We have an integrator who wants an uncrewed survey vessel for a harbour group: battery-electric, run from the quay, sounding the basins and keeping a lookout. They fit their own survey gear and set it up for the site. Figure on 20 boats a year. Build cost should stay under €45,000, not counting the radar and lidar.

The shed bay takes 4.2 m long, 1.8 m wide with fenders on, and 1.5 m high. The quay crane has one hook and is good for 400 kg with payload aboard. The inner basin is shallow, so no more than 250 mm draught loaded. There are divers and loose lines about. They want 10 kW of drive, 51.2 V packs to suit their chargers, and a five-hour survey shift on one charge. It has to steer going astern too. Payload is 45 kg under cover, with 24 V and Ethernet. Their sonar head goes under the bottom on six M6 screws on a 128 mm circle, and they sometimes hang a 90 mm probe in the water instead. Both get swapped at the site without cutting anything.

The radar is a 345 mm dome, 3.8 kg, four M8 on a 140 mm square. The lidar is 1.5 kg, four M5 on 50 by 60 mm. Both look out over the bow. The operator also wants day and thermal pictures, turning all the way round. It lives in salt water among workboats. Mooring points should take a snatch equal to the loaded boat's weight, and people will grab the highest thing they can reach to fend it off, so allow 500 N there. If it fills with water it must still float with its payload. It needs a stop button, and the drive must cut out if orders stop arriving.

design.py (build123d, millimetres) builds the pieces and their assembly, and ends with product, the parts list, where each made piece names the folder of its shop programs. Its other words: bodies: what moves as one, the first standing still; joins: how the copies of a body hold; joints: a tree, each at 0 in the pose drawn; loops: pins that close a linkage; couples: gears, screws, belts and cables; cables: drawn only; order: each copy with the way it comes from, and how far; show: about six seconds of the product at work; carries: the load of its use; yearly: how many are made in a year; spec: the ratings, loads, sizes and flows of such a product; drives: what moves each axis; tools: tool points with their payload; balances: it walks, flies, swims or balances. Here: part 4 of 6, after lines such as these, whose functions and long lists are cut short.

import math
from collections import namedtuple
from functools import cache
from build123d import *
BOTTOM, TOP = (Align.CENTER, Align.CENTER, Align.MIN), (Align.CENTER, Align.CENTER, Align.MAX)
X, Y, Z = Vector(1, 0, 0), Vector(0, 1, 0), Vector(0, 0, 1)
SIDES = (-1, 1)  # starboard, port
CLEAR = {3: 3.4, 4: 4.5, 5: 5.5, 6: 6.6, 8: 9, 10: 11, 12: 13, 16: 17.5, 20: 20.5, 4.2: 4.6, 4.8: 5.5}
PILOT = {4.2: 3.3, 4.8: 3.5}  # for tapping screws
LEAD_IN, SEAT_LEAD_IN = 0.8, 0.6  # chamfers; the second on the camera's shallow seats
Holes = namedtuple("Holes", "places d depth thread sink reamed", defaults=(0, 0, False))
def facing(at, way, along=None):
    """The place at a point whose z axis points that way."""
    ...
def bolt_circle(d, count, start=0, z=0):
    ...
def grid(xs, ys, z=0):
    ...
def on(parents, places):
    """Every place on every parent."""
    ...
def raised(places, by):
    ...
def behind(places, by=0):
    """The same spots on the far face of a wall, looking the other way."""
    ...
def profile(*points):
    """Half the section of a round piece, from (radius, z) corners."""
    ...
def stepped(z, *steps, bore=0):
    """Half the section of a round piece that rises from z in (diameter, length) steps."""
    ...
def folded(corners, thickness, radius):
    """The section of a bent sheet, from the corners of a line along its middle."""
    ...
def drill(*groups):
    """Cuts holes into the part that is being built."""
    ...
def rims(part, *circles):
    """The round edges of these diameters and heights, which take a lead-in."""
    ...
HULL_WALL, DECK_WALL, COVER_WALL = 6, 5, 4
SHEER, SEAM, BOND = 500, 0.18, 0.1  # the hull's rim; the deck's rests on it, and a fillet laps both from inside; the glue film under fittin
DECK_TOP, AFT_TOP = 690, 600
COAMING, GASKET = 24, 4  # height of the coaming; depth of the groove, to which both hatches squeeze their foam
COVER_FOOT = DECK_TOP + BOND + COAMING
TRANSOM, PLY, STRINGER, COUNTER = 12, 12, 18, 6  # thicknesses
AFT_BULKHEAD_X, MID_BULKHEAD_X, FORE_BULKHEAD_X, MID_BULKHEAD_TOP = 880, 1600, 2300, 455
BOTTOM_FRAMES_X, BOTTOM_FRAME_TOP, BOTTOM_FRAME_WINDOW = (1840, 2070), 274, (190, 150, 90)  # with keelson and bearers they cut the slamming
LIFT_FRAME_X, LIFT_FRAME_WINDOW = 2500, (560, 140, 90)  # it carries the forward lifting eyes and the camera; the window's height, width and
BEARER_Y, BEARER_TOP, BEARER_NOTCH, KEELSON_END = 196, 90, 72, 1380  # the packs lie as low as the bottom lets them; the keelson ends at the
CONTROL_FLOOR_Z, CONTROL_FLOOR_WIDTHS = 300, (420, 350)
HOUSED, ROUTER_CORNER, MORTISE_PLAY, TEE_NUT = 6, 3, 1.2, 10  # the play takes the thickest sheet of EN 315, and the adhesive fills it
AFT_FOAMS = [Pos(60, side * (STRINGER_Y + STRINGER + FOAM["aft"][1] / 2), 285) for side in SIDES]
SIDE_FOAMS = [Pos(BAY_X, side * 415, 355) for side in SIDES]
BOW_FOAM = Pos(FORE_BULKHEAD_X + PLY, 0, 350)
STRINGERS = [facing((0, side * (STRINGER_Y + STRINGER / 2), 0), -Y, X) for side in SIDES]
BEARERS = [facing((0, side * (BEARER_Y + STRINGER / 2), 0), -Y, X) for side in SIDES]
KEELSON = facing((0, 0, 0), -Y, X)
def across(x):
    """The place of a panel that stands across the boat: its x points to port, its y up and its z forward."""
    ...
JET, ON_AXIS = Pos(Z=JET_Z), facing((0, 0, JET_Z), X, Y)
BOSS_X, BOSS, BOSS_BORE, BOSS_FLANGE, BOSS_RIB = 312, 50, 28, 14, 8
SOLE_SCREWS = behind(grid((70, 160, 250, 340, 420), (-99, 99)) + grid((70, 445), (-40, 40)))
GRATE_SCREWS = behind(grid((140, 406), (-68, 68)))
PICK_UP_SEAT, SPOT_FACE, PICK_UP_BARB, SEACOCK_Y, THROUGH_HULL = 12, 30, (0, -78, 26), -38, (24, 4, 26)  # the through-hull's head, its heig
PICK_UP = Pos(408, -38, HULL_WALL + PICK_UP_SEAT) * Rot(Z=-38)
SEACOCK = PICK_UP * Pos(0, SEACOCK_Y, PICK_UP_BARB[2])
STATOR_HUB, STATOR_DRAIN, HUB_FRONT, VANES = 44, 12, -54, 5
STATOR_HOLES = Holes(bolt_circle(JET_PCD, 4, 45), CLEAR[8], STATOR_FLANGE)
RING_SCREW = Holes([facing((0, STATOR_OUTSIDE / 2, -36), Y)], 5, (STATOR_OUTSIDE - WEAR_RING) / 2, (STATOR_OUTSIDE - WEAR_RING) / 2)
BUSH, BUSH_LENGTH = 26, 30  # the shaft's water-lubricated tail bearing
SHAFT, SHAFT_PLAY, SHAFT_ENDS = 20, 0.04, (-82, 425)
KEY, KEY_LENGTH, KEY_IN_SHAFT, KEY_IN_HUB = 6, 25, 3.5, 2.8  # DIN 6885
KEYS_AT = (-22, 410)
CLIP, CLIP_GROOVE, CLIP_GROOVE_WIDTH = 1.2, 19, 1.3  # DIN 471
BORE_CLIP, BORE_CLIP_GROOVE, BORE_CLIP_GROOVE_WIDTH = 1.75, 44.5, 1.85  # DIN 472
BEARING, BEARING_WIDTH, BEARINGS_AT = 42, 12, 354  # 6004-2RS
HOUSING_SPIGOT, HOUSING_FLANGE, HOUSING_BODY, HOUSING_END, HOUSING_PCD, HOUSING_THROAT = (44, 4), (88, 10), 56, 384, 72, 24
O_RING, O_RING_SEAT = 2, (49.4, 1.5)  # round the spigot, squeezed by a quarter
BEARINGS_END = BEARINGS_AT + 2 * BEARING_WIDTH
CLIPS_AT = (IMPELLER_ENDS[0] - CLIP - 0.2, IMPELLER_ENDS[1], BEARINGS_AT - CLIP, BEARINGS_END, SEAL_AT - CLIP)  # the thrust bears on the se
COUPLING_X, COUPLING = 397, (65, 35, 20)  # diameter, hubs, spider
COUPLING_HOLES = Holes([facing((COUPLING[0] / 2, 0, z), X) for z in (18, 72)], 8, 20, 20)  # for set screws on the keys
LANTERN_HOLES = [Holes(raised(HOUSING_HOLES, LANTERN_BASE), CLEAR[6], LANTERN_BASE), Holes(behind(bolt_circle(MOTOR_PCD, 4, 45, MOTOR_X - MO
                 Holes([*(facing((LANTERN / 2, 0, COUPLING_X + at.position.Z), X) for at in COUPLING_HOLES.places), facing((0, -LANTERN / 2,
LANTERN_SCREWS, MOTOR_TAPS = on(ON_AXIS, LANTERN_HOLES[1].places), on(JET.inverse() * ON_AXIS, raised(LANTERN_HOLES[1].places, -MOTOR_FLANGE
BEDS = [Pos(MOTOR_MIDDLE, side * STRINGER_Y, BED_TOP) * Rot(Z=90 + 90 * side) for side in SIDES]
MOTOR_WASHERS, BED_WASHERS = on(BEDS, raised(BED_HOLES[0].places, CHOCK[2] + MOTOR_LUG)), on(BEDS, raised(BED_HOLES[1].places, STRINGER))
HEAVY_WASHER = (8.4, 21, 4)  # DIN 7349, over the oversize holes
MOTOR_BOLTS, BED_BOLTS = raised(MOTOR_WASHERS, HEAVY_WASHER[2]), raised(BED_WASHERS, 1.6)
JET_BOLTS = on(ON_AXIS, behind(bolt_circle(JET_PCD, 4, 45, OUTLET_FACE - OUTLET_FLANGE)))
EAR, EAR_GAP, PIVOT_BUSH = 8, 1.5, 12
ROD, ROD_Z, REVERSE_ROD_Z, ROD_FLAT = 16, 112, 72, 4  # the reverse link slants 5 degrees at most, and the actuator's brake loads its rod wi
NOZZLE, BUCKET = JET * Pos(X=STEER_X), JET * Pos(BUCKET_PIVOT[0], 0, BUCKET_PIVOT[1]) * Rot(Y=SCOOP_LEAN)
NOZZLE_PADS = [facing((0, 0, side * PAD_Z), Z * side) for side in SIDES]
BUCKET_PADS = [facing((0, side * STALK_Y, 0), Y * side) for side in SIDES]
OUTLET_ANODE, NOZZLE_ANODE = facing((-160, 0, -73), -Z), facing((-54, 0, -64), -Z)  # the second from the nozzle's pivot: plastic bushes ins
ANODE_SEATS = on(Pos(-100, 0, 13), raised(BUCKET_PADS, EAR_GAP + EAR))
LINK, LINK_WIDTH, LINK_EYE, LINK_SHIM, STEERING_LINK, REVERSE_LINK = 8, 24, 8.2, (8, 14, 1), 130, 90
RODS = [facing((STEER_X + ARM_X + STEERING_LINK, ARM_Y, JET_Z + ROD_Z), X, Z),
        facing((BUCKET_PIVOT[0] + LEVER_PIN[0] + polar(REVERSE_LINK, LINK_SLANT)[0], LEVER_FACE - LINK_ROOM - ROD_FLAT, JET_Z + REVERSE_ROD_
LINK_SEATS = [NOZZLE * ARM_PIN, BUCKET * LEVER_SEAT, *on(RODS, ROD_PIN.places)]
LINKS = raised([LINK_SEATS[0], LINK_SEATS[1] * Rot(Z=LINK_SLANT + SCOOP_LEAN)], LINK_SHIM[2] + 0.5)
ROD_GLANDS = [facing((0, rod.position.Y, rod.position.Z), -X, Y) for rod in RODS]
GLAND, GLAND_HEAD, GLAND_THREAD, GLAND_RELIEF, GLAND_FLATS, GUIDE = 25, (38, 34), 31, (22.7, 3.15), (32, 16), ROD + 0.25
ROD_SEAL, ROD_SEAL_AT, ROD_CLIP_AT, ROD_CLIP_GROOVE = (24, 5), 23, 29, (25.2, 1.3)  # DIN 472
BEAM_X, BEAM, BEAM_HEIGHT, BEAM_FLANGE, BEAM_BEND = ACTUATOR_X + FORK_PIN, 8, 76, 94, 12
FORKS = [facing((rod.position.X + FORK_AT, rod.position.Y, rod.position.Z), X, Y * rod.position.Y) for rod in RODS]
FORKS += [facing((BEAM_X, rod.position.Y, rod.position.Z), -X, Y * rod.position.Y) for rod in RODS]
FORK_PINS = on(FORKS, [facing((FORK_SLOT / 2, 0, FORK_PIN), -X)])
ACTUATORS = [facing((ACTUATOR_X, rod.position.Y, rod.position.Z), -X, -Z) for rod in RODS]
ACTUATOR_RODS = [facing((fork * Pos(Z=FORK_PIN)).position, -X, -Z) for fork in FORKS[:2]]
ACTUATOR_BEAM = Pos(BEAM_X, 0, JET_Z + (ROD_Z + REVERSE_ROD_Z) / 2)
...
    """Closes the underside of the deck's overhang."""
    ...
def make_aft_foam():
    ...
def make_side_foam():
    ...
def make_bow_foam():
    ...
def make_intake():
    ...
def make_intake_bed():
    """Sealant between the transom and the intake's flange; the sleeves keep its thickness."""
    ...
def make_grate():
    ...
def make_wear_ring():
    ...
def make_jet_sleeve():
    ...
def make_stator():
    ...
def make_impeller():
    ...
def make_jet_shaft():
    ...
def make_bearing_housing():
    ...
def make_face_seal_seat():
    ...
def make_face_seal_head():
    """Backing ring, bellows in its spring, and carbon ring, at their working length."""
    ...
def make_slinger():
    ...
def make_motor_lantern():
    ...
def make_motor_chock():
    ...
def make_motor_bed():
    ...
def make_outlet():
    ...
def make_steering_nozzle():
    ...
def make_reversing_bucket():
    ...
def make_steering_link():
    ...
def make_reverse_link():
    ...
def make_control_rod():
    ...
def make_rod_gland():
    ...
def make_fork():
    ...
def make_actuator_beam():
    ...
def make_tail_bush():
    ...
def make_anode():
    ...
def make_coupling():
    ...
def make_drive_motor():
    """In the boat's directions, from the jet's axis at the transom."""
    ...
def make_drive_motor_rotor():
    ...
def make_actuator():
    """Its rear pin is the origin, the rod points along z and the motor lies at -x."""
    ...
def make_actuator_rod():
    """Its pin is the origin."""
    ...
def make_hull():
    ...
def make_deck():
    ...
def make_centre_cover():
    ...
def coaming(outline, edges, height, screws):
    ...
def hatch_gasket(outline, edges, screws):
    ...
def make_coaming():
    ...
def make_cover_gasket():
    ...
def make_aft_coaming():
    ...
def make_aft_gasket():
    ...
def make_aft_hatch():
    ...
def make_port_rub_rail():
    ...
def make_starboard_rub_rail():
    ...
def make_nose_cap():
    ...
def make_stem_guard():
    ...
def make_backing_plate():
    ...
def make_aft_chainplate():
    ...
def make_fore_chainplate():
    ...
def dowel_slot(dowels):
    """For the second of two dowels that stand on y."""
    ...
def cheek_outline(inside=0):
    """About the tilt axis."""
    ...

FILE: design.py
def pod_seat(y, play=0):
    """Where the hood's gasket lies: within the lip, on the rim and round the collars."""
    screws = [(hole.position.X, hole.position.Z) for hole in POD_HOLES]
    with BuildSketch(Plane.XZ.offset(-y)) as seat:
        add(pod_plan(POD_LIP + play))
        add(pod_plan(POD_RIM[0]), mode=Mode.SUBTRACT)
        with Locations(*screws):
            Circle(POD_BOSS / 2)
        add(pod_plan(POD_LIP + play), mode=Mode.INTERSECT)
        with Locations(*screws):
            Circle(POD_COLLAR / 2 + play, mode=Mode.SUBTRACT)
    return seat.sketch


def make_hood_gasket():
    with BuildPart() as gasket:
        extrude(Plane.XZ.location.inverse() * pod_seat(0, 0.2), HOOD_GASKET_FREE, dir=Z)
    return gasket.part


def cheek_bore():
    return [(THIN_SEAT, THIN_BEARING_WIDTH), (THIN_SHOULDER, CHEEK - THIN_BEARING_WIDTH - SEAL_WIDTH), (TILT_SEAL, SEAL_WIDTH)]


def cheek_pocket():
    with BuildSketch() as pocket:
        with Locations((0, CHEEK_POCKET[3])):
            RectangleRounded(*CHEEK_POCKET[:2], 8)
    return pocket.sketch


def make_cheek():
    with BuildPart() as cheek:
        extrude(cheek_outline(), CHEEK, dir=Z)
        revolve(stepped(0, *cheek_bore()), Axis.Z, mode=Mode.SUBTRACT)
        extrude(cheek_pocket(), CHEEK_POCKET[2], dir=Z, mode=Mode.SUBTRACT)
        extrude(dowel_slot(CHEEK_DOWELS), CHEEK_SLOT_DEPTH, dir=Z, mode=Mode.SUBTRACT)
        chamfer(rims(cheek, (THIN_SEAT, 0), (TILT_SEAL, CHEEK)), SEAT_LEAD_IN)
        drill(CHEEK_SINKS, CHEEK_CLEARANCE, CHEEK_DOWEL_HOLE)
    return cheek.part


def tilt_shaft_steps():
    return [(SPINDLE - 0.02, TILT_SHAFT_END - BODY_HALF), (THIN_INNER, BODY_HALF + TILT_COLLAR_END), (SPINDLE - 0.02, TILT_SHAFT_END - TILT_COLLAR_END)]


def make_tilt_shaft():
    with BuildPart() as shaft:
        revolve(stepped(-TILT_SHAFT_END, *tilt_shaft_steps(), bore=SPINDLE_BORE), Axis.Z)
        chamfer(rims(shaft, *((SPINDLE - 0.02, side * TILT_SHAFT_END) for side in SIDES)), 0.5)
        with Locations((TILT_FLAT[0], 0, TILT_FLAT[1])):
            Box(5, SPINDLE, TILT_FLAT[2], align=(Align.MIN, Align.CENTER, Align.CENTER), mode=Mode.SUBTRACT)
        drill(*TILT_SHAFT_HOLES)
    return shaft.part


def pod_plan(inside=0, front=0):
    with BuildSketch() as outline:
        with Locations(((sum(POD_ENDS) - front) / 2, 0)):
            RectangleRounded(POD_ENDS[1] - POD_ENDS[0] - 2 * inside - front, POD_HIGH - 2 * inside, POD_ROUND - inside)
    return outline.sketch


def pod_outline(y, inside=0, front=0):
    """Seen from the side, at y."""
    return Plane.XZ.offset(-y) * pod_plan(inside, front)


def make_pod():
    """The port one; turned over it is the starboard one."""
    (inner, outer), (hub, hub_start, hub_end), ledge = POD_SIDES, POD_HUB, POD_SIDES[1] - HOOD_GASKET - POD_RIM[1]
    with BuildPart() as pod:
        extrude(pod_outline(inner), outer - inner, dir=Y)
        extrude(pod_outline(inner + POD_BACK, POD_WALL, POD_FRONT - POD_WALL), ledge - inner - POD_BACK, dir=Y, mode=Mode.SUBTRACT)
        extrude(pod_outline(ledge, POD_RIM[0]), outer - ledge, dir=Y, mode=Mode.SUBTRACT)
        for places, d, long in ((POD_HOLES, POD_BOSS, outer - inner), (BLOCK_HOLES, 11, 10), ([facing((0, hub_end, 0), Y)], hub, hub_end - hub_start)):
            with Locations(*places):
                Cylinder(d / 2, long, align=TOP)
        extrude(pod_seat(outer), HOOD_GASKET, dir=-Y, mode=Mode.SUBTRACT)
        window, seat = [facing((POD_ENDS[1], WINDOW_Y, 0), X)], [facing((0, hub_start, 0), -Y)]
        drill(Holes(window, WINDOW[0] + 0.4, WINDOW[1]), Holes(window, APERTURE, POD_FRONT), Holes(seat, SPINDLE + 0.3, TILT_SHAFT_END + FLAT_GASKET - hub_start),
              Holes(seat, SPINDLE_BORE, hub_end - hub_start), Holes(on(facing((0, hub_end, 0), Y, -Z), bolt_circle(END_PCD, 4, 45)), CLEAR[3], hub_end - TILT_SHAFT_END),
              Holes(POD_HOLES, PILOT[4.2], 14), Holes(BLOCK_HOLES, PILOT[4.2], 11.6))
    return pod.part


def hood_section(inside=0):
    with BuildSketch(Plane.YZ) as section:
        Polygon((POD_SIDES[0] - 1, -POD_HIGH), (HOOD_SIDE - inside, -POD_HIGH), (HOOD_SIDE - inside, HOOD_TOP - inside), (POD_SIDES[0] - 1, HOOD_TOP - inside), align=None)
        fillet(section.vertices().group_by(Axis.X)[-1].sort_by(Axis.Y)[-1], HOOD_ROUND - inside)
    return section.sketch


@cache
def make_port_hood():
    """Sun shield and lid of a pod."""
    (top_aft, top_fore), (low_aft, low_fore) = HOOD_ENDS
    with BuildPart() as lid:
        extrude(pod_outline(POD_SIDES[1]), HOOD_SIDE - POD_WALL - POD_SIDES[1], dir=Y)
        extrude(hood_section(1), 2 * top_fore, both=True, mode=Mode.INTERSECT)
        with BuildSketch(Plane.XZ.offset(-POD_SIDES[1])):
            with Locations((sum(POD_ENDS) / 2, 0)):
                RectangleRounded(POD_ENDS[1] - POD_ENDS[0] - 40, POD_HIGH - 32, 8)
        extrude(amount=POD_SIDES[1] + POD_WALL + 2 - HOOD_SIDE, mode=Mode.SUBTRACT)
    with BuildPart() as hood:
        with BuildSketch(Plane.XZ) as side:
            Polygon((low_aft, HOOD_SKIRT), (low_fore, HOOD_SKIRT), (top_fore, HOOD_TOP + 1), (top_aft, HOOD_TOP + 1), align=None)
            fillet(side.vertices().group_by(Axis.Y)[0], 6)
        extrude(amount=-HOOD_SIDE)
        extrude(hood_section(), 2 * top_fore, both=True, mode=Mode.INTERSECT)
        extrude(hood_section(POD_WALL), 2 * top_fore, both=True, mode=Mode.SUBTRACT)
        add(lid.part)
        drill(Holes(raised(POD_HOLES, HOOD_SIDE - POD_SIDES[1]), 9, 8), Holes(raised(POD_HOLES, 8), CLEAR[4.2], 8))
    return hood.part


def make_starboard_hood():
    with BuildPart() as hood:
        add(mirror(make_port_hood(), Plane.XZ, mode=Mode.PRIVATE))
    return hood.part


def camera_block(size, lens, recess):
    """In a pod's place, on a bracket with two ears; its lens ends that far behind the pod's front."""
    seat = BLOCK_HOLES[0].position
    with BuildPart() as block:
        with Locations((seat.X, WINDOW_Y, 0)):
            Box(*size)
        with Locations((seat.X, seat.Y, 0)):
            Box(16, 2, 90, align=(Align.CENTER, Align.MIN, Align.CENTER))
            Box(16, WINDOW_Y - seat.Y, 30, align=(Align.CENTER, Align.MIN, Align.CENTER))
        with Locations(facing((POD_ENDS[1] - recess, WINDOW_Y, 0), X)):
            Cylinder(lens / 2, 50, align=TOP)
        drill(Holes(raised(BLOCK_HOLES, 2), CLEAR[4.2], 2))
    return block.part


def make_zoom_camera():
    return camera_block((90, 50, 58), 46, POD_FRONT + 2)


def make_thermal_camera():
    """Glass stops its light, so its sealed lens stands in the pod's opening."""
    return camera_block((44, 44, 44), APERTURE - 0.4, 0)


def make_lens_seal():
    return sleeve(APERTURE - 1.6, WINDOW[0], WINDOW[1], -WINDOW[1])


def make_window():
    with BuildPart() as window:
        Cylinder(WINDOW[0] / 2, WINDOW[1], align=TOP)
    return window.part


def make_stepper():
    """NEMA 17, with a planetary gearbox, and an encoder on its back."""
    with BuildPart() as stepper:
        with Locations((0, 0, -27)):
            Box(42, 42, 23, align=TOP)
        chamfer(stepper.edges().filter_by(Axis.Z), 4)
        revolve(stepped(-56, (22, 29), (36, 27), (STEPPER_PILOT - 0.04, 2)), Axis.Z)
        drill(Holes(STEPPER_HOLES, 3, 8, 7), Holes([Pos(Z=2)], STEPPER_SHAFT + 0.05, 14))
    return stepper.part


def make_stepper_shaft():
    with BuildPart() as shaft:
        revolve(stepped(-11.95, (STEPPER_SHAFT - 0.02, PINION_FACE[1] + 11.95)), Axis.Z)
        with Locations((STEPPER_FLAT, 0, DRIVE_PLATE)):
            Box(2, STEPPER_SHAFT, PINION_FACE[1], align=(Align.MIN, Align.CENTER, Align.MIN), mode=Mode.SUBTRACT)
    return shaft.part


def make_slip_ring():
    with BuildPart() as capsule:
        revolve(stepped(-2, (32, 2), (12.4, 18)), Axis.Z)
        drill(Holes(SLIP_RING_HOLES, CLEAR[3], 2), Holes([Pos(Z=18)], 7.05, 12))
    return capsule.part


def make_slip_ring_rotor():
    with BuildPart() as rotor:
        revolve(stepped(6.05, (7, 26)), Axis.Z)
    return rotor.part


def make_drive_sleeve():
    """It turns the slip ring's rotor without side load, and pulls out of the spindle with it."""
    return sleeve(6.7, SPINDLE_BORE + 0.4, 10, 22)


def make_video_encoder():
    with BuildPart() as encoder:
        Box(32, 34, 12, align=BOTTOM)
        fillet(encoder.edges().filter_by(Axis.Z), 3)
    return encoder.part


@cache
def make_dowel(d, length):
    with BuildPart() as pin:
        Cylinder(d / 2, length, align=BOTTOM)
        chamfer(pin.edges().filter_by(GeomType.CIRCLE), 0.4)
    return pin.part


def make_home_sensor():
    with BuildPart() as sensor:
        revolve(stepped(-3, (9, 3), (6, WHEEL_FACE[0] - 2)), Axis.Z)
    return sensor.part


def make_magnet():
    with BuildPart() as magnet:
        Cylinder(3, 3, align=BOTTOM)
    return magnet.part


def make_stepper_driver():
    with BuildPart() as driver:
        Box(34, 34, 12, align=BOTTOM)
        fillet(driver.edges().filter_by(Axis.Z), 3)
    return driver.part


def make_camera_socket():
    with BuildPart() as socket:
        revolve(stepped(-10, (16, 10), (22, 6), (19, 10), (24, 34), (16, 40)), Axis.Z)
    return socket.part


def make_camera_aerial():
    with BuildPart() as aerial:
        with BuildLine(Plane.XZ):
            FilletPolyline((0, 0), (0, 70), (112, 90), radius=10)
        with BuildSketch():
            Circle(5)
        sweep()
        revolve(stepped(-BODY_WALL - 3, (8, BODY_WALL + 3), (14, 12)), Axis.Z)
    return aerial.part


# ---------------------------------------------------------------- pieces: batteries
def cradle(size, pack, places, holes):
    """A frame on a floor that keeps packs from sliding."""
    with BuildPart() as fence:
        with BuildSketch():
            RectangleRounded(*size, PACK_ROUND)
            with Locations(*places):
                RectangleRounded(pack[0] + 2 * CRADLE_PLAY, pack[1] + 2 * CRADLE_PLAY, PACK_ROUND, mode=Mode.SUBTRACT)
        extrude(amount=PLY)
        drill(holes)
    return fence.part


def make_battery_cradle():
    """Open between the packs, where the wet well stands."""
    with BuildPart() as fence:
        with BuildSketch():
            add(Pos(X=-PACK_X) * battery_plan(PACK_X - CRADLE[0] / 2, PACK_X + CRADLE[0] / 2, CRADLE[1]))
            with Locations(*grid((0,), (-PACK_Y, PACK_Y))):
                RectangleRounded(PACK[0] + 2 * CRADLE_PLAY, PACK[1] + 2 * CRADLE_PLAY, PACK_ROUND, mode=Mode.SUBTRACT)
            RectangleRounded(PACK[0], WELL_TUBE + 10, PACK_ROUND, mode=Mode.SUBTRACT)
        extrude(amount=PLY)
        drill(through(Pos(X=PACK_X), PLY, TIE_RODS, CLEAR[8]))
    return fence.part


def make_control_cradle():
    return cradle(SMALL_CRADLE, SMALL_PACK, [Pos()], through(SMALL_PACK_PLACE, PLY, STRAP_SCREWS, PILOT[4.8]))


def make_battery_bar():
    wide, high, long = PACK_BAR
    with BuildPart() as bar:
        Box(long, wide, high)
        drill(PACK_BAR_HOLES, TRAY_TAPS)
    return bar.part


def make_payload_tray():
    with BuildPart() as tray:
        with BuildSketch():
            RectangleRounded(*TRAY, PACK_ROUND)
            with Locations(*TRAY_SLOTS):
                SlotOverall(*TRAY_SLOT, mode=Mode.SUBTRACT)
        extrude(amount=PLY)
        drill(through(TRAY_PLACE, PLY, TRAY_WASHERS, CLEAR[8]), through(TRAY_PLACE, PLY, TRAY_NUTS, TEE_NUT), through(TRAY_PLACE, PLY, [WELL], TRAY_WAY))
    return tray.part


def make_tray_fence():
    return cradle(TRAY, [size - 2 * (TRAY_FENCE + CRADLE_PLAY) for size in TRAY], [Pos()], through(TRAY_PLACE, PLY, TRAY_WASHERS, CLEAR[8]))


def make_well_tube():
    return sleeve(WELL_TUBE - 2 * WELL_WALL, WELL_TUBE, WELL_TOP - WELL_FOOT_Z, WELL_FOOT_Z)


def make_well_foot():
    """Its underside is z = 0, and looks up here."""
    d, high = WELL_FOOT
    with BuildPart() as foot:
        revolve(stepped(-high, (d, high), bore=WELL_BORE), Axis.Z)
        drill(Holes(behind(WELL_SCREWS), 7, 14))
    return foot.part


def well_disc():
    with BuildPart() as disc:
        Cylinder(WELL_HOLE / 2 - 0.5, HULL_WALL, align=BOTTOM)
        drill(Holes(behind([Pos()]), WELL_DRAIN, HULL_WALL))
    return disc.part


def make_well_blank():
    with BuildPart() as blank:
        add(well_disc())
        drill(WELL_BLANK_HOLES)
    return blank.part


def well_outline(inside=0):
    with BuildSketch() as outline:
        Circle(WELL_COAMING[0] / 2 - inside)
    return outline.sketch


def make_well_coaming():
    return coaming(well_outline, WELL_EDGES, WELL_COAMING[1], WELL_LID_HOLES)


def make_well_gasket():
    return hatch_gasket(well_outline, WELL_EDGES, WELL_LID_HOLES)


def make_well_lid():
    with BuildPart() as lid:
        extrude(well_outline(), AFT_HATCH_PLATE)
        drill(Holes(raised(WELL_LID_HOLES, AFT_HATCH_PLATE), CLEAR[5], AFT_HATCH_PLATE), Holes([Pos(Z=AFT_HATCH_PLATE)], WELL_GLAND + 0.5, AFT_HATCH_PLATE))
    return lid.part


def make_payload_socket():
    """With its cap on."""
    with BuildPart() as socket:
        revolve(stepped(-24, (20, 24), (28, 3), (24, 8)), Axis.Z)
    return socket.part


def make_cold_plate():
    with BuildPart() as plate:
        Box(*COLD_PLATE, align=TOP)
        fillet(plate.edges().filter_by(Axis.Z), 5)
        with Locations(*COLD_BARBS):
            Cylinder(5, 24, align=BOTTOM)
    return plate.part


def make_heat_bridge():
    with BuildPart() as block:
        with BuildSketch():
            RectangleRounded(*HEAT_BRIDGE[:2], 6)
        extrude(amount=HEAT_BRIDGE[2])
    return block.part


def make_battery_strap():
    with BuildPart() as strap:
        extrude(folded(STRAP_LINE, STRAP, STRAP_BEND), STRAP_WIDTH / 2, both=True)
        drill(STRAP_HOLES)
    return strap.part


def make_chassis_plate():
    with BuildPart() as plate:
        with BuildSketch():
            RectangleRounded(*CHASSIS[:2], 6)
        extrude(amount=CHASSIS[2])
        drill(through(Pos(), CHASSIS[2], BOX_BOSSES, CLEAR[4.2]), CHASSIS_TAPS)
    return plate.part


def make_control_board():
    with BuildPart() as board:
        Box(*BOARD, align=BOTTOM)
        drill(Holes(raised(BOARD_HOLES, BOARD[2]), 3.2, BOARD[2]))
    return board.part


def make_drive_battery():
    with BuildPart() as pack:
        Box(*PACK, align=BOTTOM)
        fillet(pack.edges().filter_by(Axis.Z), PACK_ROUND)
        with Locations(*PACK_POLES):
            Cylinder(5, 18, align=BOTTOM)
        with Locations(PACK_PLUG):
            Cylinder(8, 8, align=BOTTOM)
    return pack.part


def make_control_battery():
    with BuildPart() as pack:
        Box(*SMALL_PACK, align=BOTTOM)
        fillet(pack.edges().filter_by(Axis.Z), PACK_ROUND)
    return pack.part


def panel_unit(name, screw=4.8):
    size, ears, studs = UNITS[name]
    with BuildPart() as unit:
        Box(*size, align=BOTTOM)
        fillet(unit.edges().filter_by(Axis.Z), 5)
        with Locations(*ears):
            Box(*[2 * screw + 7] * 2, UNIT_EAR, align=BOTTOM)
        for at, way, d, long in studs:
            with Locations(facing(at, way)):
                Cylinder(d / 2, long, align=TOP)
        drill(Holes(raised(ears, UNIT_EAR), CLEAR[screw], UNIT_EAR))
    return unit.part


def make_main_fuse():
    return panel_unit("fuse")


def make_isolator():
    """It hangs under the deck, whose outer face is the origin."""
    with BuildPart() as isolator:
        with Locations((0, 0, -DECK_WALL)):
            Box(*ISOLATOR_BODY, align=TOP)
        fillet(isolator.edges().filter_by(Axis.Z), 5)
        revolve(stepped(-DECK_WALL, (ISOLATOR_HOLE - 0.4, DECK_WALL + 3)), Axis.Z)
        with Locations(*ISOLATOR_STUDS):
            Cylinder(5, 18, align=TOP)
        with Locations(*ISOLATOR_SMALL_STUDS):
            Cylinder(2.5, 12, align=TOP)
        revolve(stepped(-12, (20.2, 4.2), (14.1, 10.8)), Axis.Z, mode=Mode.SUBTRACT)  # keeps the knob captive
        drill(Holes(ISOLATOR_TAPS, 5, 16, 13))
    return isolator.part


def make_isolator_knob():
    with BuildPart() as knob:
        revolve(stepped(-11.9, (20, 4), (14, 11), (30, 5)), Axis.Z)
        with BuildSketch(Plane.XY.offset(8)):
            SlotOverall(29, 8)
        extrude(amount=16)
    return knob.part


def make_charge_socket():
    """With its cap on."""
    with BuildPart() as socket:
        revolve(stepped(-34, (CHARGE_THREAD - 4, 17), (CHARGE_THREAD, 17), (CHARGE_THREAD + 10, 3), (CHARGE_THREAD + 6, 18)), Axis.Z)
        fillet(socket.edges().group_by(Axis.Z)[-1], 3)
    return socket.part


def make_branch_fuses():
    return panel_unit("branch fuses")


def make_battery_fuses():
    return panel_unit("battery fuses")


def make_contactor():
    return panel_unit("contactor")


def make_motor_controller():
    return panel_unit("controller")


def make_cooling_pump():
    return panel_unit("cooling pump")


def make_converter():
    return panel_unit("converter", 3)


def make_radio():
    return panel_unit("radio", 3)


def make_navigation_unit():
    return panel_unit("navigation unit", 3)


def make_computer():
    return panel_unit("computer", 3)


def make_network_switch():
    return panel_unit("network switch", 3)


def make_bilge_pump():
    """Slim, on the foot of its strainer."""
    (long, wide, high), foot = BILGE_PUMP, 5
    with BuildPart() as pump:
        with Locations((0, 0, foot)):
            Box(long, wide, high - foot, align=BOTTOM)
        fillet(pump.edges().filter_by(Axis.X).group_by(Axis.Z)[-1], 12)
        with Locations((0, -wide / 4, 0)):
            Box(long, wide / 2 - 2, foot, align=BOTTOM)
        with Locations(BILGE_OUTLET):
            Cylinder(8, BILGE_OUTLET[2] - high, align=TOP)
    return pump.part


def make_sounder():
    with BuildPart() as sounder:
        revolve(stepped(0, (70, 8), (56, 36)), Axis.Z)
    return sounder.part


def transit_opening():
    with BuildSketch() as opening:
        SlotOverall(TRANSIT[0] + 1, TRANSIT[1] + 1)
    return opening.sketch


def make_control_box():
    long, wide, high = BOX
    ways = on(CONTROL_BOX.inverse(), TRANSITS[2:])
    with BuildPart() as box:
        Box(*BOX, align=BOTTOM)
        fillet(box.edges().filter_by(Axis.Z), 10)
        with Locations((0, 0, BOX_WALL)):
            Box(long - 2 * BOX_WALL, wide - 2 * BOX_WALL, high, align=BOTTOM, mode=Mode.SUBTRACT)
        with Locations(*BOX_POSTS):
            Box(15, 15, high - BOX_WALL, align=TOP)
        with Locations(*BOX_BOSSES):
            Cylinder(6, 12, align=TOP)
        with Locations(*BOX_FEET):
            Box(30, 22, UNIT_EAR, align=BOTTOM)
        for way in ways:
            extrude(way * transit_opening(), BOX_WALL, both=True, mode=Mode.SUBTRACT)
        drill(Holes(raised(BOX_FEET, UNIT_EAR), CLEAR[4.8], UNIT_EAR), Holes(BOX_POSTS, 4, 14, 12), Holes(BOX_BOSSES, PILOT[4.2], 11), Holes(on(ways, TRANSIT_EARS), PILOT[4.8], BOX_WALL))
    return box.part


def make_control_box_lid():
    with BuildPart() as lid:
        Box(*BOX[:2], BOX_LID, align=BOTTOM)
        fillet(lid.edges().filter_by(Axis.Z), 10)
        Box(BOX[0] - 40, BOX[1] - 40, BOX_LID - BOX_WALL, align=BOTTOM, mode=Mode.SUBTRACT)
        drill(through(Pos(), BOX_LID, BOX_POSTS, CLEAR[4]))
    return lid.part


def make_transit():
    with BuildPart() as transit:
        with BuildSketch():
            RectangleRounded(TRANSIT[0] + 12, TRANSIT[1] + 46, 12)
        extrude(amount=UNIT_EAR)
        with BuildSketch():
            SlotOverall(*TRANSIT)
        extrude(amount=-PLY)
        drill(Holes(grid([k * TRANSIT_PITCH for k in range(-3, 4)], (0,), UNIT_EAR), 8, UNIT_EAR + PLY), Holes(raised(TRANSIT_EARS, UNIT_EAR), CLEAR[4.8], UNIT_EAR))
    return transit.part


def make_skin_fitting(tail):
    with BuildPart() as fitting:
        revolve(stepped(-HOSE_TAIL, (tail, HOSE_TAIL - GLAND_THREAD), (20, GLAND_THREAD), (38, 4), bore=0.7 * tail), Axis.Z)
    return fitting.part


def make_pick_up():
    """An elbow with a ball valve; its inside is drawn open."""
    (_, out, high), deep = PICK_UP_BARB, THROUGH_HULL[2] - PICK_UP_SEAT + 1
    with BuildPart() as elbow:
        revolve(stepped(0, (26, deep + 1), (20, high + 7 - deep)), Axis.Z)
        with Locations(facing(PICK_UP_BARB, -Y)):
            Cylinder(5, -out, align=TOP)
        with Locations((0, SEACOCK_Y, high)):
            Box(24, 36, 30)
        revolve(Pos(0, SEACOCK_Y) * stepped(high + 7, (12.2, 3.2), (8.1, 4.8)), Axis((0, SEACOCK_Y, 0), Z), mode=Mode.SUBTRACT)  # keeps the lever captive
        drill(Holes(behind([Pos()]), 16, deep, deep), Holes(behind([Pos()]), 9, high + 4), Holes([facing(PICK_UP_BARB, -Y)], 7, -out))
    return elbow.part


def make_through_hull():
    """A key in its mouth turns it."""
    head, high, long = THROUGH_HULL
    return socket_screw(stepped(-long, (16, long), (head, high), bore=9), high, 10, 8)


def make_seacock_lever():
    with BuildPart() as lever:
        revolve(stepped(7.1, (12, 3), (8, 6)), Axis.Z)
        with BuildSketch(Plane.XY.offset(16)):
            SlotCenterPoint((0, -18), (0, 0), 12)
        extrude(amount=6)
    return lever.part


def make_drain_plug():
    with BuildPart() as plug:
        revolve(stepped(-GLAND_THREAD, (20, GLAND_THREAD), (38, 4)), Axis.Z)
        Box(24, 5, 14, align=BOTTOM)
    return plug.part


def make_gland_nut(d):
    return nut_body(d, d + 8, 5)


def make_cable_gland(d, cable=0):
    """Without a cable it is plugged."""
    with BuildPart() as gland:
        revolve(stepped(-17, (d, 17), (d, 8), (d + 3, 16)), Axis.Z)
        fillet(gland.edges().group_by(Axis.Z)[-1], 4)
        extrude(hexagon(d + 4), 6)
        if cable:
            drill(Holes([Pos(Z=24)], cable, 41))
    return gland.part


def make_deck_connector():
    """With its plug in."""
    with BuildPart() as socket:
        revolve(stepped(-17, (20, 17), (18, 10), (20, 14), (14, 10)), Axis.Z)
        extrude(hexagon(24), 5)
    return socket.part


# ---------------------------------------------------------------- pieces: standard parts
def hexagon(flats, z=0):
    with BuildSketch(Plane.XY.offset(z)) as section:
        RegularPolygon(flats / 2, 6, major_radius=False)
    return section.sketch


def socket_screw(section, top, key, deep):
    with BuildPart() as screw:
        revolve(section, Axis.Z)
        extrude(hexagon(key, top), -deep, mode=Mode.SUBTRACT)
    return screw.part


def shank(d, length):
    return [(0, -length), (d / 2 - 0.5, -length), (d / 2, 0.5 - length)]


@cache
def make_cap_screw(d, length):
    head, key = CAP_HEADS[d]
    return socket_screw(profile(*shank(d, length), (d / 2, 0), (head / 2, 0), (head / 2, 0.9 * d), (head / 2 - 0.1 * d, d), (0, d)), d, key, 0.55 * d)


@cache
def make_button_screw(length):
    return socket_screw(profile(*shank(5, length), (2.5, 0), (4.75, 0), (4.75, 0.4), (4.3, 1.1), (1.9, 2.75), (0, 2.75)), 2.75, 3, 1.6)


@cache
def make_countersunk_screw():
    return socket_screw(profile(*shank(6, 16), (3, -3.72), (6.72, 0), (0, 0)), 0, 4, 2.6)


@cache
def make_set_screw(d, length):
    return socket_screw(profile(*shank(d, length), (d / 2, 0), (0, 0)), 0, d / 2, 2)


@cache
def make_shoulder_screw(d, length):
    thread, long, head, high, key = SHOULDER_SCREWS[d]
    return socket_screw(stepped(-long, (thread, long - 2.5), (thread - 1.5, 2.5), (d - 0.03, length), (head, high)), length + high, key, 0.6 * high)


@cache
def make_tapping_screw(d, length):
    with BuildPart() as screw:
        revolve(profile((0, -length), (0.1 * d, -length), (d / 2, 0.8 * d - length), (d / 2, 0), (0.95 * d, 0), (0.95 * d, 0.48 * d), (0.63 * d, 0.83 * d), (0, 0.83 * d)), Axis.Z)
        with Locations((0, 0, 0.83 * d)):
            for turn in (0, 90):
                Box(0.9 * d, 0.2 * d, 0.4 * d, rotation=(0, 0, turn), align=TOP, mode=Mode.SUBTRACT)
    return screw.part


@cache
def make_tie_rod():
    with BuildPart() as rod:
        Cylinder(4, TIE_ROD, align=TOP)
    return rod.part


def nut_body(d, flats, high, collar=0):
    with BuildPart() as nut:
        extrude(hexagon(flats), high - collar)
        Cylinder(0.46 * flats, high, align=BOTTOM)
        Cylinder(d / 2, 2 * high, mode=Mode.SUBTRACT)
    return nut.part


@cache
def make_lock_nut(d):
    return nut_body(d, *LOCK_NUTS[d], 0.3 * d)


@cache
def make_thin_nut(d):
    return nut_body(d, {10: 16, 20: 30}[d], d / 2)


@cache
def sleeve(bore, outside, length, z=0):
    with BuildPart() as ring:
        revolve(stepped(z, (outside, length), bore=bore), Axis.Z)
    return ring.part


def make_washer(d):
    return sleeve(*WASHERS[d])


def make_link_washer():
    return sleeve(*LINK_SHIM)


def make_motor_washer():
    return sleeve(*HEAVY_WASHER)


def make_insert(d, length):
    return sleeve(d, d + 1, length, -length)


def make_inner_ring(bore, outside, width):
    return sleeve(bore, outside, width)


def make_outer_ring(bore, outside, width):
    return sleeve(bore, outside, width)


@cache
def make_shaft_seal(d, outside):
    """Its open side, with the lip, faces +z."""
    r, rim = d / 2, outside / 2
    with BuildPart() as seal:
        revolve(profile((r + 1.5, 0), (rim - 0.5, 0), (rim, 0.7), (rim, 6.3), (rim - 0.5, 7), (rim - 1.5, 7), (rim - 1.5, 2), (r + 2.4, 2), (r + 2.4, 6.6), (r + 1.6, 6.6), (r, 5)), Axis.Z)
    return seal.part


def make_o_ring():
    with BuildPart() as ring:
        Torus((HOUSING_SPIGOT[0] + O_RING) / 2, O_RING / 2)
    return ring.part


def make_rod_seal():
    """A U-cup; its lips face +z."""
    r, rim, high = ROD / 2, ROD_SEAL[0] / 2, ROD_SEAL[1]
    with BuildPart() as seal:
        revolve(profile((r + 0.2, 0), (rim - 0.2, 0), (rim, high - 1), (rim - 0.5, high), (rim - 1.2, high), ((r + rim) / 2, high / 2), (r + 1.2, high), (r + 0.5, high), (r, high - 1)), Axis.Z)
    return seal.part


@cache
def make_grommet():
    with BuildPart() as grommet:
        revolve(stepped(-TUBE_WALL - 2, (GROMMET + 4, 2), (GROMMET, TUBE_WALL), (GROMMET + 4, 2), bore=GROMMET - 4), Axis.Z)
        fillet(grommet.edges().filter_by(GeomType.CIRCLE).group_by(SortBy.RADIUS)[-1], 0.8)
    return grommet.part


@cache
def make_pivot_bush():
    with BuildPart() as bush:
        revolve(stepped(-6, (PIVOT_BUSH, 6), (18, 1), bore=10), Axis.Z)
    return bush.part

@cache
def make_shaft_circlip():
    inner = CLIP_GROOVE / 2
    with BuildPart() as clip:
        with BuildSketch():
            with Locations((0, 0.5)):
                Circle(inner + 2.1)
            with Locations((0, -inner)):
                Rectangle(11.6, 7)
            Circle(inner, mode=Mode.SUBTRACT)
            Rectangle(3.6, 2 * inner, align=(Align.CENTER, Align.MAX), mode=Mode.SUBTRACT)
            with Locations((-3.8, -10.9), (3.8, -10.9)):
                Circle(1, mode=Mode.SUBTRACT)
        extrude(amount=CLIP)
    return clip.part


def make_bore_circlip():
    outer = BORE_CLIP_GROOVE / 2
    with BuildPart() as clip:
        with BuildSketch():
            Circle(outer)
            with Locations((0, 0.3)):
                Circle(outer - 4.4, mode=Mode.SUBTRACT)
            Rectangle(7.1, 2 * outer, align=(Align.CENTER, Align.MAX), mode=Mode.SUBTRACT)
            with Locations((-6, -18.9), (6, -18.9)):
                Circle(1.2, mode=Mode.SUBTRACT)
        extrude(amount=BORE_CLIP)
    return clip.part


@cache
def make_rod_circlip():
    outer = ROD_CLIP_GROOVE[0] / 2
    with BuildPart() as clip:
        with BuildSketch():
            Circle(outer)
            with Locations((0, -0.5)):
                Circle(outer - 2.1, mode=Mode.SUBTRACT)
            with Locations((0, -outer)):
                Rectangle(14, 8.8)
            Circle(outer, mode=Mode.INTERSECT)
            Rectangle(5.2, 2 * outer, align=(Align.CENTER, Align.MAX), mode=Mode.SUBTRACT)
            with Locations((-4.5, -9.8), (4.5, -9.8)):
                Circle(1, mode=Mode.SUBTRACT)
        extrude(amount=ROD_CLIP_GROOVE[1] - 0.1)
    return clip.part


@cache
def make_key():
    with BuildPart() as key:
        with BuildSketch(Plane.YZ.offset(SHAFT / 2 - KEY_IN_SHAFT)):
            SlotOverall(KEY_LENGTH, KEY - 0.02, rotation=90)
        extrude(amount=KEY)
    return key.part


@cache
def make_tee_nut():
    with BuildPart() as nut:
        revolve(stepped(-9.5, (9.8, 9.5), (22, 1.5), bore=8), Axis.Z)
    return nut.part


@cache
def make_standoff():
    with BuildPart() as post:
        extrude(hexagon(5.5), STANDOFF)
        Cylinder(1.5, 6, align=TOP)
        drill(Holes([Pos(Z=STANDOFF)], 3, 7, 7))
    return post.part


# ================================================================ where the small parts go
BOTTOM_SCREWS = SOLE_SCREWS + GRATE_SCREWS
TRANSOM_NUTS, DECK_NUTS = behind(TRANSOM_FITTINGS, TRANSOM), behind([*VENTS, AERIAL, *DECK_GLANDS], DECK_WALL)
SHAFT_BEARINGS = [ON_AXIS * Pos(Z=BEARINGS_AT + k * BEARING_WIDTH) for k in range(2)]
HOUSING_SCREWS, COUPLING_SCREWS = on(ON_AXIS, LANTERN_HOLES[0].places), on(ON_AXIS * Pos(Z=COUPLING_X), COUPLING_HOLES.places)
PIVOTS, ANODES = on(NOZZLE, NOZZLE_PADS) + on(BUCKET, BUCKET_PADS), on(BUCKET, ANODE_SEATS) + [JET * OUTLET_ANODE, NOZZLE * NOZZLE_ANODE]
TEE_NUTS = behind(raised(TIE_RODS, BEARER_TOP)) + behind(BEAM_BOLTS, BEAM + STRINGER) + TRAY_NUTS
TRANSIT_SCREWS = on(TRANSITS, raised(TRANSIT_EARS, UNIT_EAR))
LID_SCREWS, CHASSIS_SCREWS = on(CONTROL_BOX, raised(BOX_POSTS, BOX_LID)), on(CONTROL_BOX, raised(BOX_BOSSES, CHASSIS[2]))
HATCH_INSERTS = raised(COVER_HOLES, COVER_FOOT - GASKET) + raised(AFT_HATCH_HOLES, AFT_HATCH_Z - GASKET)
HATCH_SCREWS = CENTRE_COVER_HOLES.places + raised(AFT_HATCH_HOLES, AFT_HATCH_Z + AFT_HATCH_PLATE)
BOW_NUTS, CLEAT_BOLTS = behind(on(BREASTHOOK_PLACE, BOW_EYE_LEGS), BOW_PLATE[2]), raised(on(CLEATS, BOLT_PAIR), CLEAT_BAR)
WELL_INSERTS, WELL_LID_INSERTS = raised(on(WELL, WELL_SCREWS), -WELL_FOOT_Z), on(WELL, raised(WELL_LID_HOLES, WELL_TOP - GASKET))
LEG_BOLTS, PEDESTAL_SCREWS = raised(LEG_WASHERS, 2), on(CAMERA, PEDESTAL_HOLES[0].places)
CAMERA_BEARINGS = [CAMERA * Pos(Z=z) for z in PAN_BEARINGS] + CHEEKS
STEPPERS = on(DRIVES, [STEPPER])
PINIONS = [stepper * Rot(Z=180) for stepper in STEPPERS]
STEPPER_SCREWS, PINION_SCREWS = on(STEPPERS, raised(STEPPER_HOLES, DRIVE_PLATE)), on(PINIONS, raised(PINION_SCREW.places, STEPPER_FLAT + 4 - PINION_HUB[0] / 2))
PLATE_SCREWS, SLIP_RING_SCREWS = on(PAN_DRIVE, behind(PLATE_HOLES)), on(PAN_DRIVE, raised(SLIP_RING_TAPS.places, 2))
WHEEL_SCREWS = on(PAN_DRIVE, PAN_WHEEL_HOLES[0].places)
POD_SCREWS = on(TILT_SHAFT, raised(TILT_SHAFT_HOLES[0].places, POD_HUB[2] - TILT_SHAFT_END))[::-1]
SPINDLE_SCREWS, CHEEK_SCREWS = on(CAMERA, SPINDLE_HOLES[1].places), on(CHEEKS, raised(CHEEK_HOLES, CHEEK / 2))
HOOD_SCREWS, BLOCK_SCREWS = on(PODS, raised(POD_HOLES, HOOD_SIDE - POD_SIDES[1] - 8)), on(PODS, raised(BLOCK_HOLES, 2))
WINDOWS = on(PODS, [facing((POD_ENDS[1], WINDOW_Y, 0), X)])
DOWELS = on(PAN_DRIVE, PLATE_DOWELS) + on(CHEEKS, raised(CHEEK_DOWELS[:1], DOWEL_SEAT - DOWEL_LENGTH) + raised(CHEEK_DOWELS[1:], -FLAT_GASKET - DOWEL_SEAT))

if __name__ == "__main__":
    assembly = Compound(children=[
        Pos() * make_hull(),  # Hull-1
        Pos() * make_deck(),  # Deck-1
        Pos() * make_centre_cover(),  # Centre cover-1
        Pos(Z=SHEER - COUNTER) * make_counter(),  # Counter-1
        across(0) * make_transom(),  # Transom-1
        across(AFT_BULKHEAD_X) * make_aft_bulkhead(),  # Aft bulkhead-1
        across(MID_BULKHEAD_X) * make_mid_bulkhead(),  # Mid bulkhead-1
        across(FORE_BULKHEAD_X) * make_fore_bulkhead(),  # Fore bulkhead-1
        *[at * make_stringer() for at in STRINGERS],  # Stringer
        *[at * make_bearer() for at in BEARERS],  # Bearer
        KEELSON * make_keelson(),  # Keelson-1
        across(BOTTOM_FRAMES_X[0]) * make_aft_bottom_frame(),  # Aft bottom frame-1
        across(BOTTOM_FRAMES_X[1]) * make_fore_bottom_frame(),  # Fore bottom frame-1
        across(LIFT_FRAME_X) * make_lift_frame(),  # Lift frame-1
        Pos() * make_seam_bond(),  # Seam bond-1
        across(0) * make_transom_bond(),  # Transom bond-1
        across(AFT_BULKHEAD_X) * make_aft_bulkhead_bond(),  # Aft bulkhead bond-1
        across(MID_BULKHEAD_X) * make_mid_bulkhead_bond(),  # Mid bulkhead bond-1
        across(BOTTOM_FRAMES_X[0]) * make_aft_frame_bond(),  # Aft frame bond-1
        across(BOTTOM_FRAMES_X[1]) * make_fore_frame_bond(),  # Fore frame bond-1
        across(FORE_BULKHEAD_X) * make_fore_bulkhead_bond(),  # Fore bulkhead bond-1
        across(LIFT_FRAME_X) * make_lift_frame_bond(),  # Lift frame bond-1
        across(0) * make_transom_bead(),  # Transom bead-1
        across(AFT_BULKHEAD_X) * make_aft_bulkhead_bead(),  # Aft bulkhead bead-1
        across(FORE_BULKHEAD_X) * make_fore_bulkhead_bead(),  # Fore bulkhead bead-1
        across(LIFT_FRAME_X) * make_lift_frame_bead(),  # Lift frame bead-1
        *[at * make_cleat_rib() for at in RIBS],  # Cleat rib
        RIBS[0] * make_starboard_rib_bond(),  # Starboard rib bond-1
        RIBS[1] * make_port_rib_bond(),  # Port rib bond-1
        Pos(Z=BEARER_TOP) * make_battery_floor(),  # Battery floor-1
        Pos(Z=CONTROL_FLOOR_Z - PLY) * make_control_floor(),  # Control floor-1
        *[at * make_aft_foam() for at in AFT_FOAMS],  # Aft foam
        *[at * make_side_foam() for at in SIDE_FOAMS],  # Side foam
        BOW_FOAM * make_bow_foam(),  # Bow foam-1

        JET * make_intake(),  # Intake-1
        JET * make_intake_bed(),  # Intake bed-1
        Pos() * make_grate(),  # Grate-1
        *[at * make_countersunk_screw() for at in BOTTOM_SCREWS],  # Bottom screw
        ON_AXIS * make_bearing_housing(),  # Bearing housing-1
        ON_AXIS * Pos(Z=BOSS_X - O_RING_SEAT[1] / 2) * make_o_ring(),  # O-ring-1
        *[at * make_cap_screw(6, 30) for at in HOUSING_SCREWS],  # Housing screw
        ON_AXIS * make_face_seal_seat(),  # Face seal seat-1
        ON_AXIS * make_face_seal_head(),  # Face seal head-1
        ON_AXIS * make_slinger(),  # Slinger-1
        *[at * make_outer_ring(27.6, BEARING, BEARING_WIDTH) for at in SHAFT_BEARINGS],  # Shaft bearing outer ring
        *[at * make_inner_ring(SHAFT, 27, BEARING_WIDTH) for at in SHAFT_BEARINGS],  # Shaft bearing inner ring
        ON_AXIS * Pos(Z=BEARINGS_END + 0.05) * make_bore_circlip(),  # Bore circlip-1
        ON_AXIS * make_jet_shaft(),  # Jet shaft-1
        *[ON_AXIS * Pos(Z=z) * make_shaft_circlip() for z in CLIPS_AT],  # Shaft circlip
        *[ON_AXIS * Pos(Z=z) * make_key() for z in KEYS_AT],  # Key
        ON_AXIS * make_impeller(),  # Impeller-1
        ON_AXIS * make_wear_ring(),  # Wear ring-1
        ON_AXIS * make_stator(),  # Stator-1
        ON_AXIS * RING_SCREW.places[0] * Pos(Z=0.5) * make_set_screw(5, 10),  # Ring screw-1
        ON_AXIS * Pos(Z=HUB_FRONT - BUSH_LENGTH) * make_tail_bush(),  # Tail bush-1
        JET * make_outlet(),  # Outlet-1
        *[at * make_cap_screw(8, 160) for at in JET_BOLTS],  # Jet bolt
        *[at * make_jet_sleeve() for at in on(ON_AXIS, STATOR_HOLES.places)],  # Jet sleeve
        NOZZLE * make_steering_nozzle(),  # Steering nozzle-1
        BUCKET * make_reversing_bucket(),  # Reversing bucket-1
        *[at * make_pivot_bush() for at in behind(raised(PIVOTS, EAR_GAP))],  # Pivot bush
        *[at * make_shoulder_screw(10, 10) for at in PIVOTS],  # Pivot screw
        *[at * make_anode() for at in ANODES],  # Anode
        *[at * make_cap_screw(6, 16) for at in raised(ANODES, 8)],  # Anode screw
        LINKS[0] * make_steering_link(),  # Steering link-1
        LINKS[1] * make_reverse_link(),  # Reverse link-1
        *[at * make_link_washer() for at in LINK_SEATS],  # Link washer
        *[at * make_shoulder_screw(8, 10) for at in LINK_SEATS],  # Link screw
        *[at * make_control_rod() for at in RODS],  # Control rod
        *[at * make_rod_gland() for at in ROD_GLANDS],  # Rod gland
        *[at * make_gland_nut(GLAND) for at in behind(ROD_GLANDS, TRANSOM)],  # Rod gland nut
        *[at * make_rod_seal() for at in raised(ROD_GLANDS, ROD_SEAL_AT)],  # Rod seal
        *[at * make_rod_circlip() for at in raised(ROD_GLANDS, ROD_CLIP_AT + 0.05)],  # Rod circlip
        *[at * make_thin_nut(10) for at in behind(FORKS[:2])],  # Rod nut
        *[at * make_fork() for at in FORKS],  # Fork
        *[at * make_shoulder_screw(6, 30) for at in FORK_PINS],  # Fork pin
        *[at * make_cap_screw(10, 25) for at in FORK_BOLTS],  # Fork bolt
        *[at * make_actuator() for at in ACTUATORS],  # Actuator
        *[at * make_actuator_rod() for at in ACTUATOR_RODS],  # Actuator rod
        ACTUATOR_BEAM * make_actuator_beam(),  # Actuator beam-1
        *[at * make_cap_screw(8, 25) for at in BEAM_BOLTS],  # Beam bolt
        ON_AXIS * Pos(Z=COUPLING_X) * make_coupling(),  # Coupling-1
        *[at * make_set_screw(8, 20) for at in COUPLING_SCREWS],  # Coupling screw
        JET * make_drive_motor(),  # Drive motor-1
        ON_AXIS * make_drive_motor_rotor(),  # Drive motor rotor-1
        *[at * make_motor_bed() for at in BEDS],  # Motor bed
        *[at * make_washer(8) for at in BED_WASHERS],  # Bed washer
        *[at * make_cap_screw(8, 30) for at in BED_BOLTS],  # Bed bolt
        ON_AXIS * make_motor_lantern(),  # Motor lantern-1
        *[at * make_cap_screw(8, 25) for at in LANTERN_SCREWS],  # Lantern screw
        *[at * make_motor_chock() for at in BEDS],  # Motor chock
        *[at * make_motor_washer() for at in MOTOR_WASHERS],  # Motor washer
        *[at * make_cap_screw(8, 35) for at in MOTOR_BOLTS],  # Motor bolt

        PICK_UP * make_pick_up(),  # Water pick-up-1
        behind([PICK_UP], PICK_UP_SEAT)[0] * make_through_hull(),  # Through-hull-1
        SEACOCK * make_seacock_lever(),  # Seacock lever-1
        COOLING_FITTING * make_skin_fitting(10),  # Cooling fitting-1
        *[at * make_skin_fitting(16) for at in BILGE_FITTINGS],  # Bilge fitting
        DRAIN_PLUG * make_drain_plug(),  # Drain plug-1
        *[at * make_thin_nut(20) for at in TRANSOM_NUTS],  # Transom nut
        *[at * make_bilge_pump() for at in BILGE_PUMPS],  # Bilge pump
        COOLING_PUMP * make_cooling_pump(),  # Cooling pump-1
        *[at * make_tapping_screw(4.8, 13) for at in PUMP_SCREWS],  # Pump screw
        CONTROLLER * make_motor_controller(),  # Motor controller-1
        FUSE * make_main_fuse(),  # Main fuse-1
        CONTACTOR * make_contactor(),  # Contactor-1
        BRANCH_FUSES * make_branch_fuses(),  # Branch fuses-1
        BATTERY_FUSES * make_battery_fuses(),  # Battery fuses-1
        *[at * make_tapping_screw(4.8, 16) for at in BULKHEAD_SCREWS],  # Bulkhead screw
        *[at * make_cable_gland(25, 15) for at in POWER_GLANDS],  # Power gland
        *[at * make_cable_gland(25, 15) for at in WATER_GLANDS],  # Water gland
        HOSE_GLAND * make_cable_gland(32, 21),  # Hose gland-1
        *[at * make_gland_nut(25) for at in behind(POWER_GLANDS, PLY)],  # Power gland nut
        *[at * make_gland_nut(25) for at in behind(WATER_GLANDS, PLY)],  # Water gland nut
        behind([HOSE_GLAND], PLY)[0] * make_gland_nut(32),  # Hose gland nut-1
        *[at * make_transit() for at in TRANSITS],  # Cable transit
        *[at * make_tapping_screw(4.8, 16) for at in TRANSIT_SCREWS[:4]],  # Transit screw
        *[at * make_tapping_screw(4.8, 13) for at in TRANSIT_SCREWS[4:]],  # Box screw
        Pos(PACK_X, 0, PACK_Z) * make_battery_cradle(),  # Battery cradle-1
        *[at * make_drive_battery() for at in PACKS],  # Drive battery
        *[at * make_battery_bar() for at in PACK_BARS],  # Battery bar
        *[at * make_tee_nut() for at in TEE_NUTS],  # Tee nut
        *[at * make_tie_rod() for at in raised(TIE_RODS, BEARER_TOP - 2 + TIE_ROD)],  # Tie rod
        *[at * make_washer(8) for at in BAR_WASHERS],  # Bar washer
        *[at * make_lock_nut(8) for at in TIE_NUTS],  # Tie nut
        TRAY_PLACE * make_payload_tray(),  # Payload tray-1
        TRAY_PLACE * Pos(Z=PLY) * make_tray_fence(),  # Tray fence-1
        *[at * make_washer(8) for at in TRAY_WASHERS],  # Tray washer
        *[at * make_cap_screw(8, 40) for at in raised(TRAY_WASHERS, 1.6)],  # Tray bolt
        WELL * Pos(Z=WELL_FOOT_Z) * Rot(X=180) * make_well_foot(),  # Well foot-1
        *[at * make_insert(6, 12) for at in WELL_INSERTS],  # Well insert
        WELL * make_well_blank(),  # Well blank-1
        *[at * make_countersunk_screw() for at in on(WELL, WELL_SCREWS)],  # Well screw
        WELL * make_well_tube(),  # Well tube-1
        WELL * Pos(Z=WELL_TOP - WELL_COAMING[1]) * make_well_coaming(),  # Well coaming-1
        *[at * make_insert(5, INSERT[1]) for at in WELL_LID_INSERTS],  # Well lid insert
        WELL * Pos(Z=WELL_TOP - GASKET) * make_well_gasket(),  # Well gasket-1
        WELL * Pos(Z=WELL_TOP) * make_well_lid(),  # Well lid-1
        *[at * make_button_screw(16) for at in on(WELL_LID_TOP, WELL_LID_HOLES)],  # Well lid screw
        WELL_LID_TOP * make_cable_gland(WELL_GLAND),  # Well gland-1
        behind([WELL_LID_TOP], AFT_HATCH_PLATE)[0] * make_gland_nut(WELL_GLAND),  # Well gland nut-1
        PAYLOAD_SOCKET * make_payload_socket(),  # Payload socket-1
        behind([PAYLOAD_SOCKET], PLY)[0] * make_thin_nut(20),  # Payload socket nut-1
        SOUNDER * make_sounder(),  # Echo sounder-1
        SMALL_PACK_PLACE * make_control_cradle(),  # Control cradle-1
        SMALL_PACK_PLACE * make_control_battery(),  # Control battery-1
        STRAP_PLACE * make_battery_strap(),  # Battery strap-1
        CONTROL_BOX * make_control_box(),  # Control box-1
        COLD_PLATE_PLACE * make_cold_plate(),  # Cold plate-1
        *[at * make_heat_bridge() for at in HEAT_BRIDGES],  # Heat bridge
        CONTROL_BOX * Pos(Z=BOX[2]) * make_control_box_lid(),  # Control box lid-1
        *[at * make_cap_screw(4, 30) for at in LID_SCREWS],  # Lid screw
        *[at * make_tapping_screw(4.8, 16) for at in BOX_SCREWS + STRAP_SCREWS],  # Floor screw
        Pos(BOX_X, 0, CHASSIS_Z) * make_chassis_plate(),  # Chassis plate-1
        *[at * make_tapping_screw(4.2, 13) for at in CHASSIS_SCREWS],  # Chassis screw
        BOX_UNITS["converter"] * make_converter(),  # Converter-1
        BOX_UNITS["radio"] * make_radio(),  # Radio-1
        BOX_UNITS["navigation unit"] * make_navigation_unit(),  # Navigation unit-1
        BOX_UNITS["computer"] * make_computer(),  # Computer-1
        BOX_UNITS["network switch"] * make_network_switch(),  # Network switch-1
        *[at * make_cap_screw(3, 8) for at in raised(UNIT_HOLES, UNIT_EAR)],  # Unit screw
        *[at * make_standoff() for at in STANDOFFS],  # Standoff
        BOARD_PLACE * make_control_board(),  # Control board-1
        *[at * make_cap_screw(3, 6) for at in raised(STANDOFFS, STANDOFF + BOARD[2])],  # Board screw

        Pos(Z=DECK_TOP + BOND) * make_coaming(),  # Coaming-1
        Pos(Z=COVER_FOOT - GASKET) * make_cover_gasket(),  # Cover gasket-1

        Pos(Z=AFT_TOP + BOND) * make_aft_coaming(),  # Aft coaming-1
        Pos(Z=AFT_HATCH_Z - GASKET) * make_aft_gasket(),  # Aft gasket-1
        Pos(Z=AFT_HATCH_Z) * make_aft_hatch(),  # Aft hatch-1
        *[at * make_insert(5, INSERT[1]) for at in HATCH_INSERTS],  # Hatch insert
        *[at * make_button_screw(16) for at in HATCH_SCREWS],  # Hatch screw
        Pos() * make_starboard_rub_rail(),  # Starboard rub rail-1
        Pos() * make_port_rub_rail(),  # Port rub rail-1
        Pos() * make_nose_cap(),  # Nose cap-1
        Pos() * make_stem_guard(),  # Stem guard-1
        *[at * make_backing_plate() for at in BACKING_PLATES],  # Backing plate
        *[plate.place * make_aft_chainplate() for plate in CHAINPLATES[:2]],  # Aft chainplate
        *[plate.place * make_fore_chainplate() for plate in CHAINPLATES[2:]],  # Fore chainplate
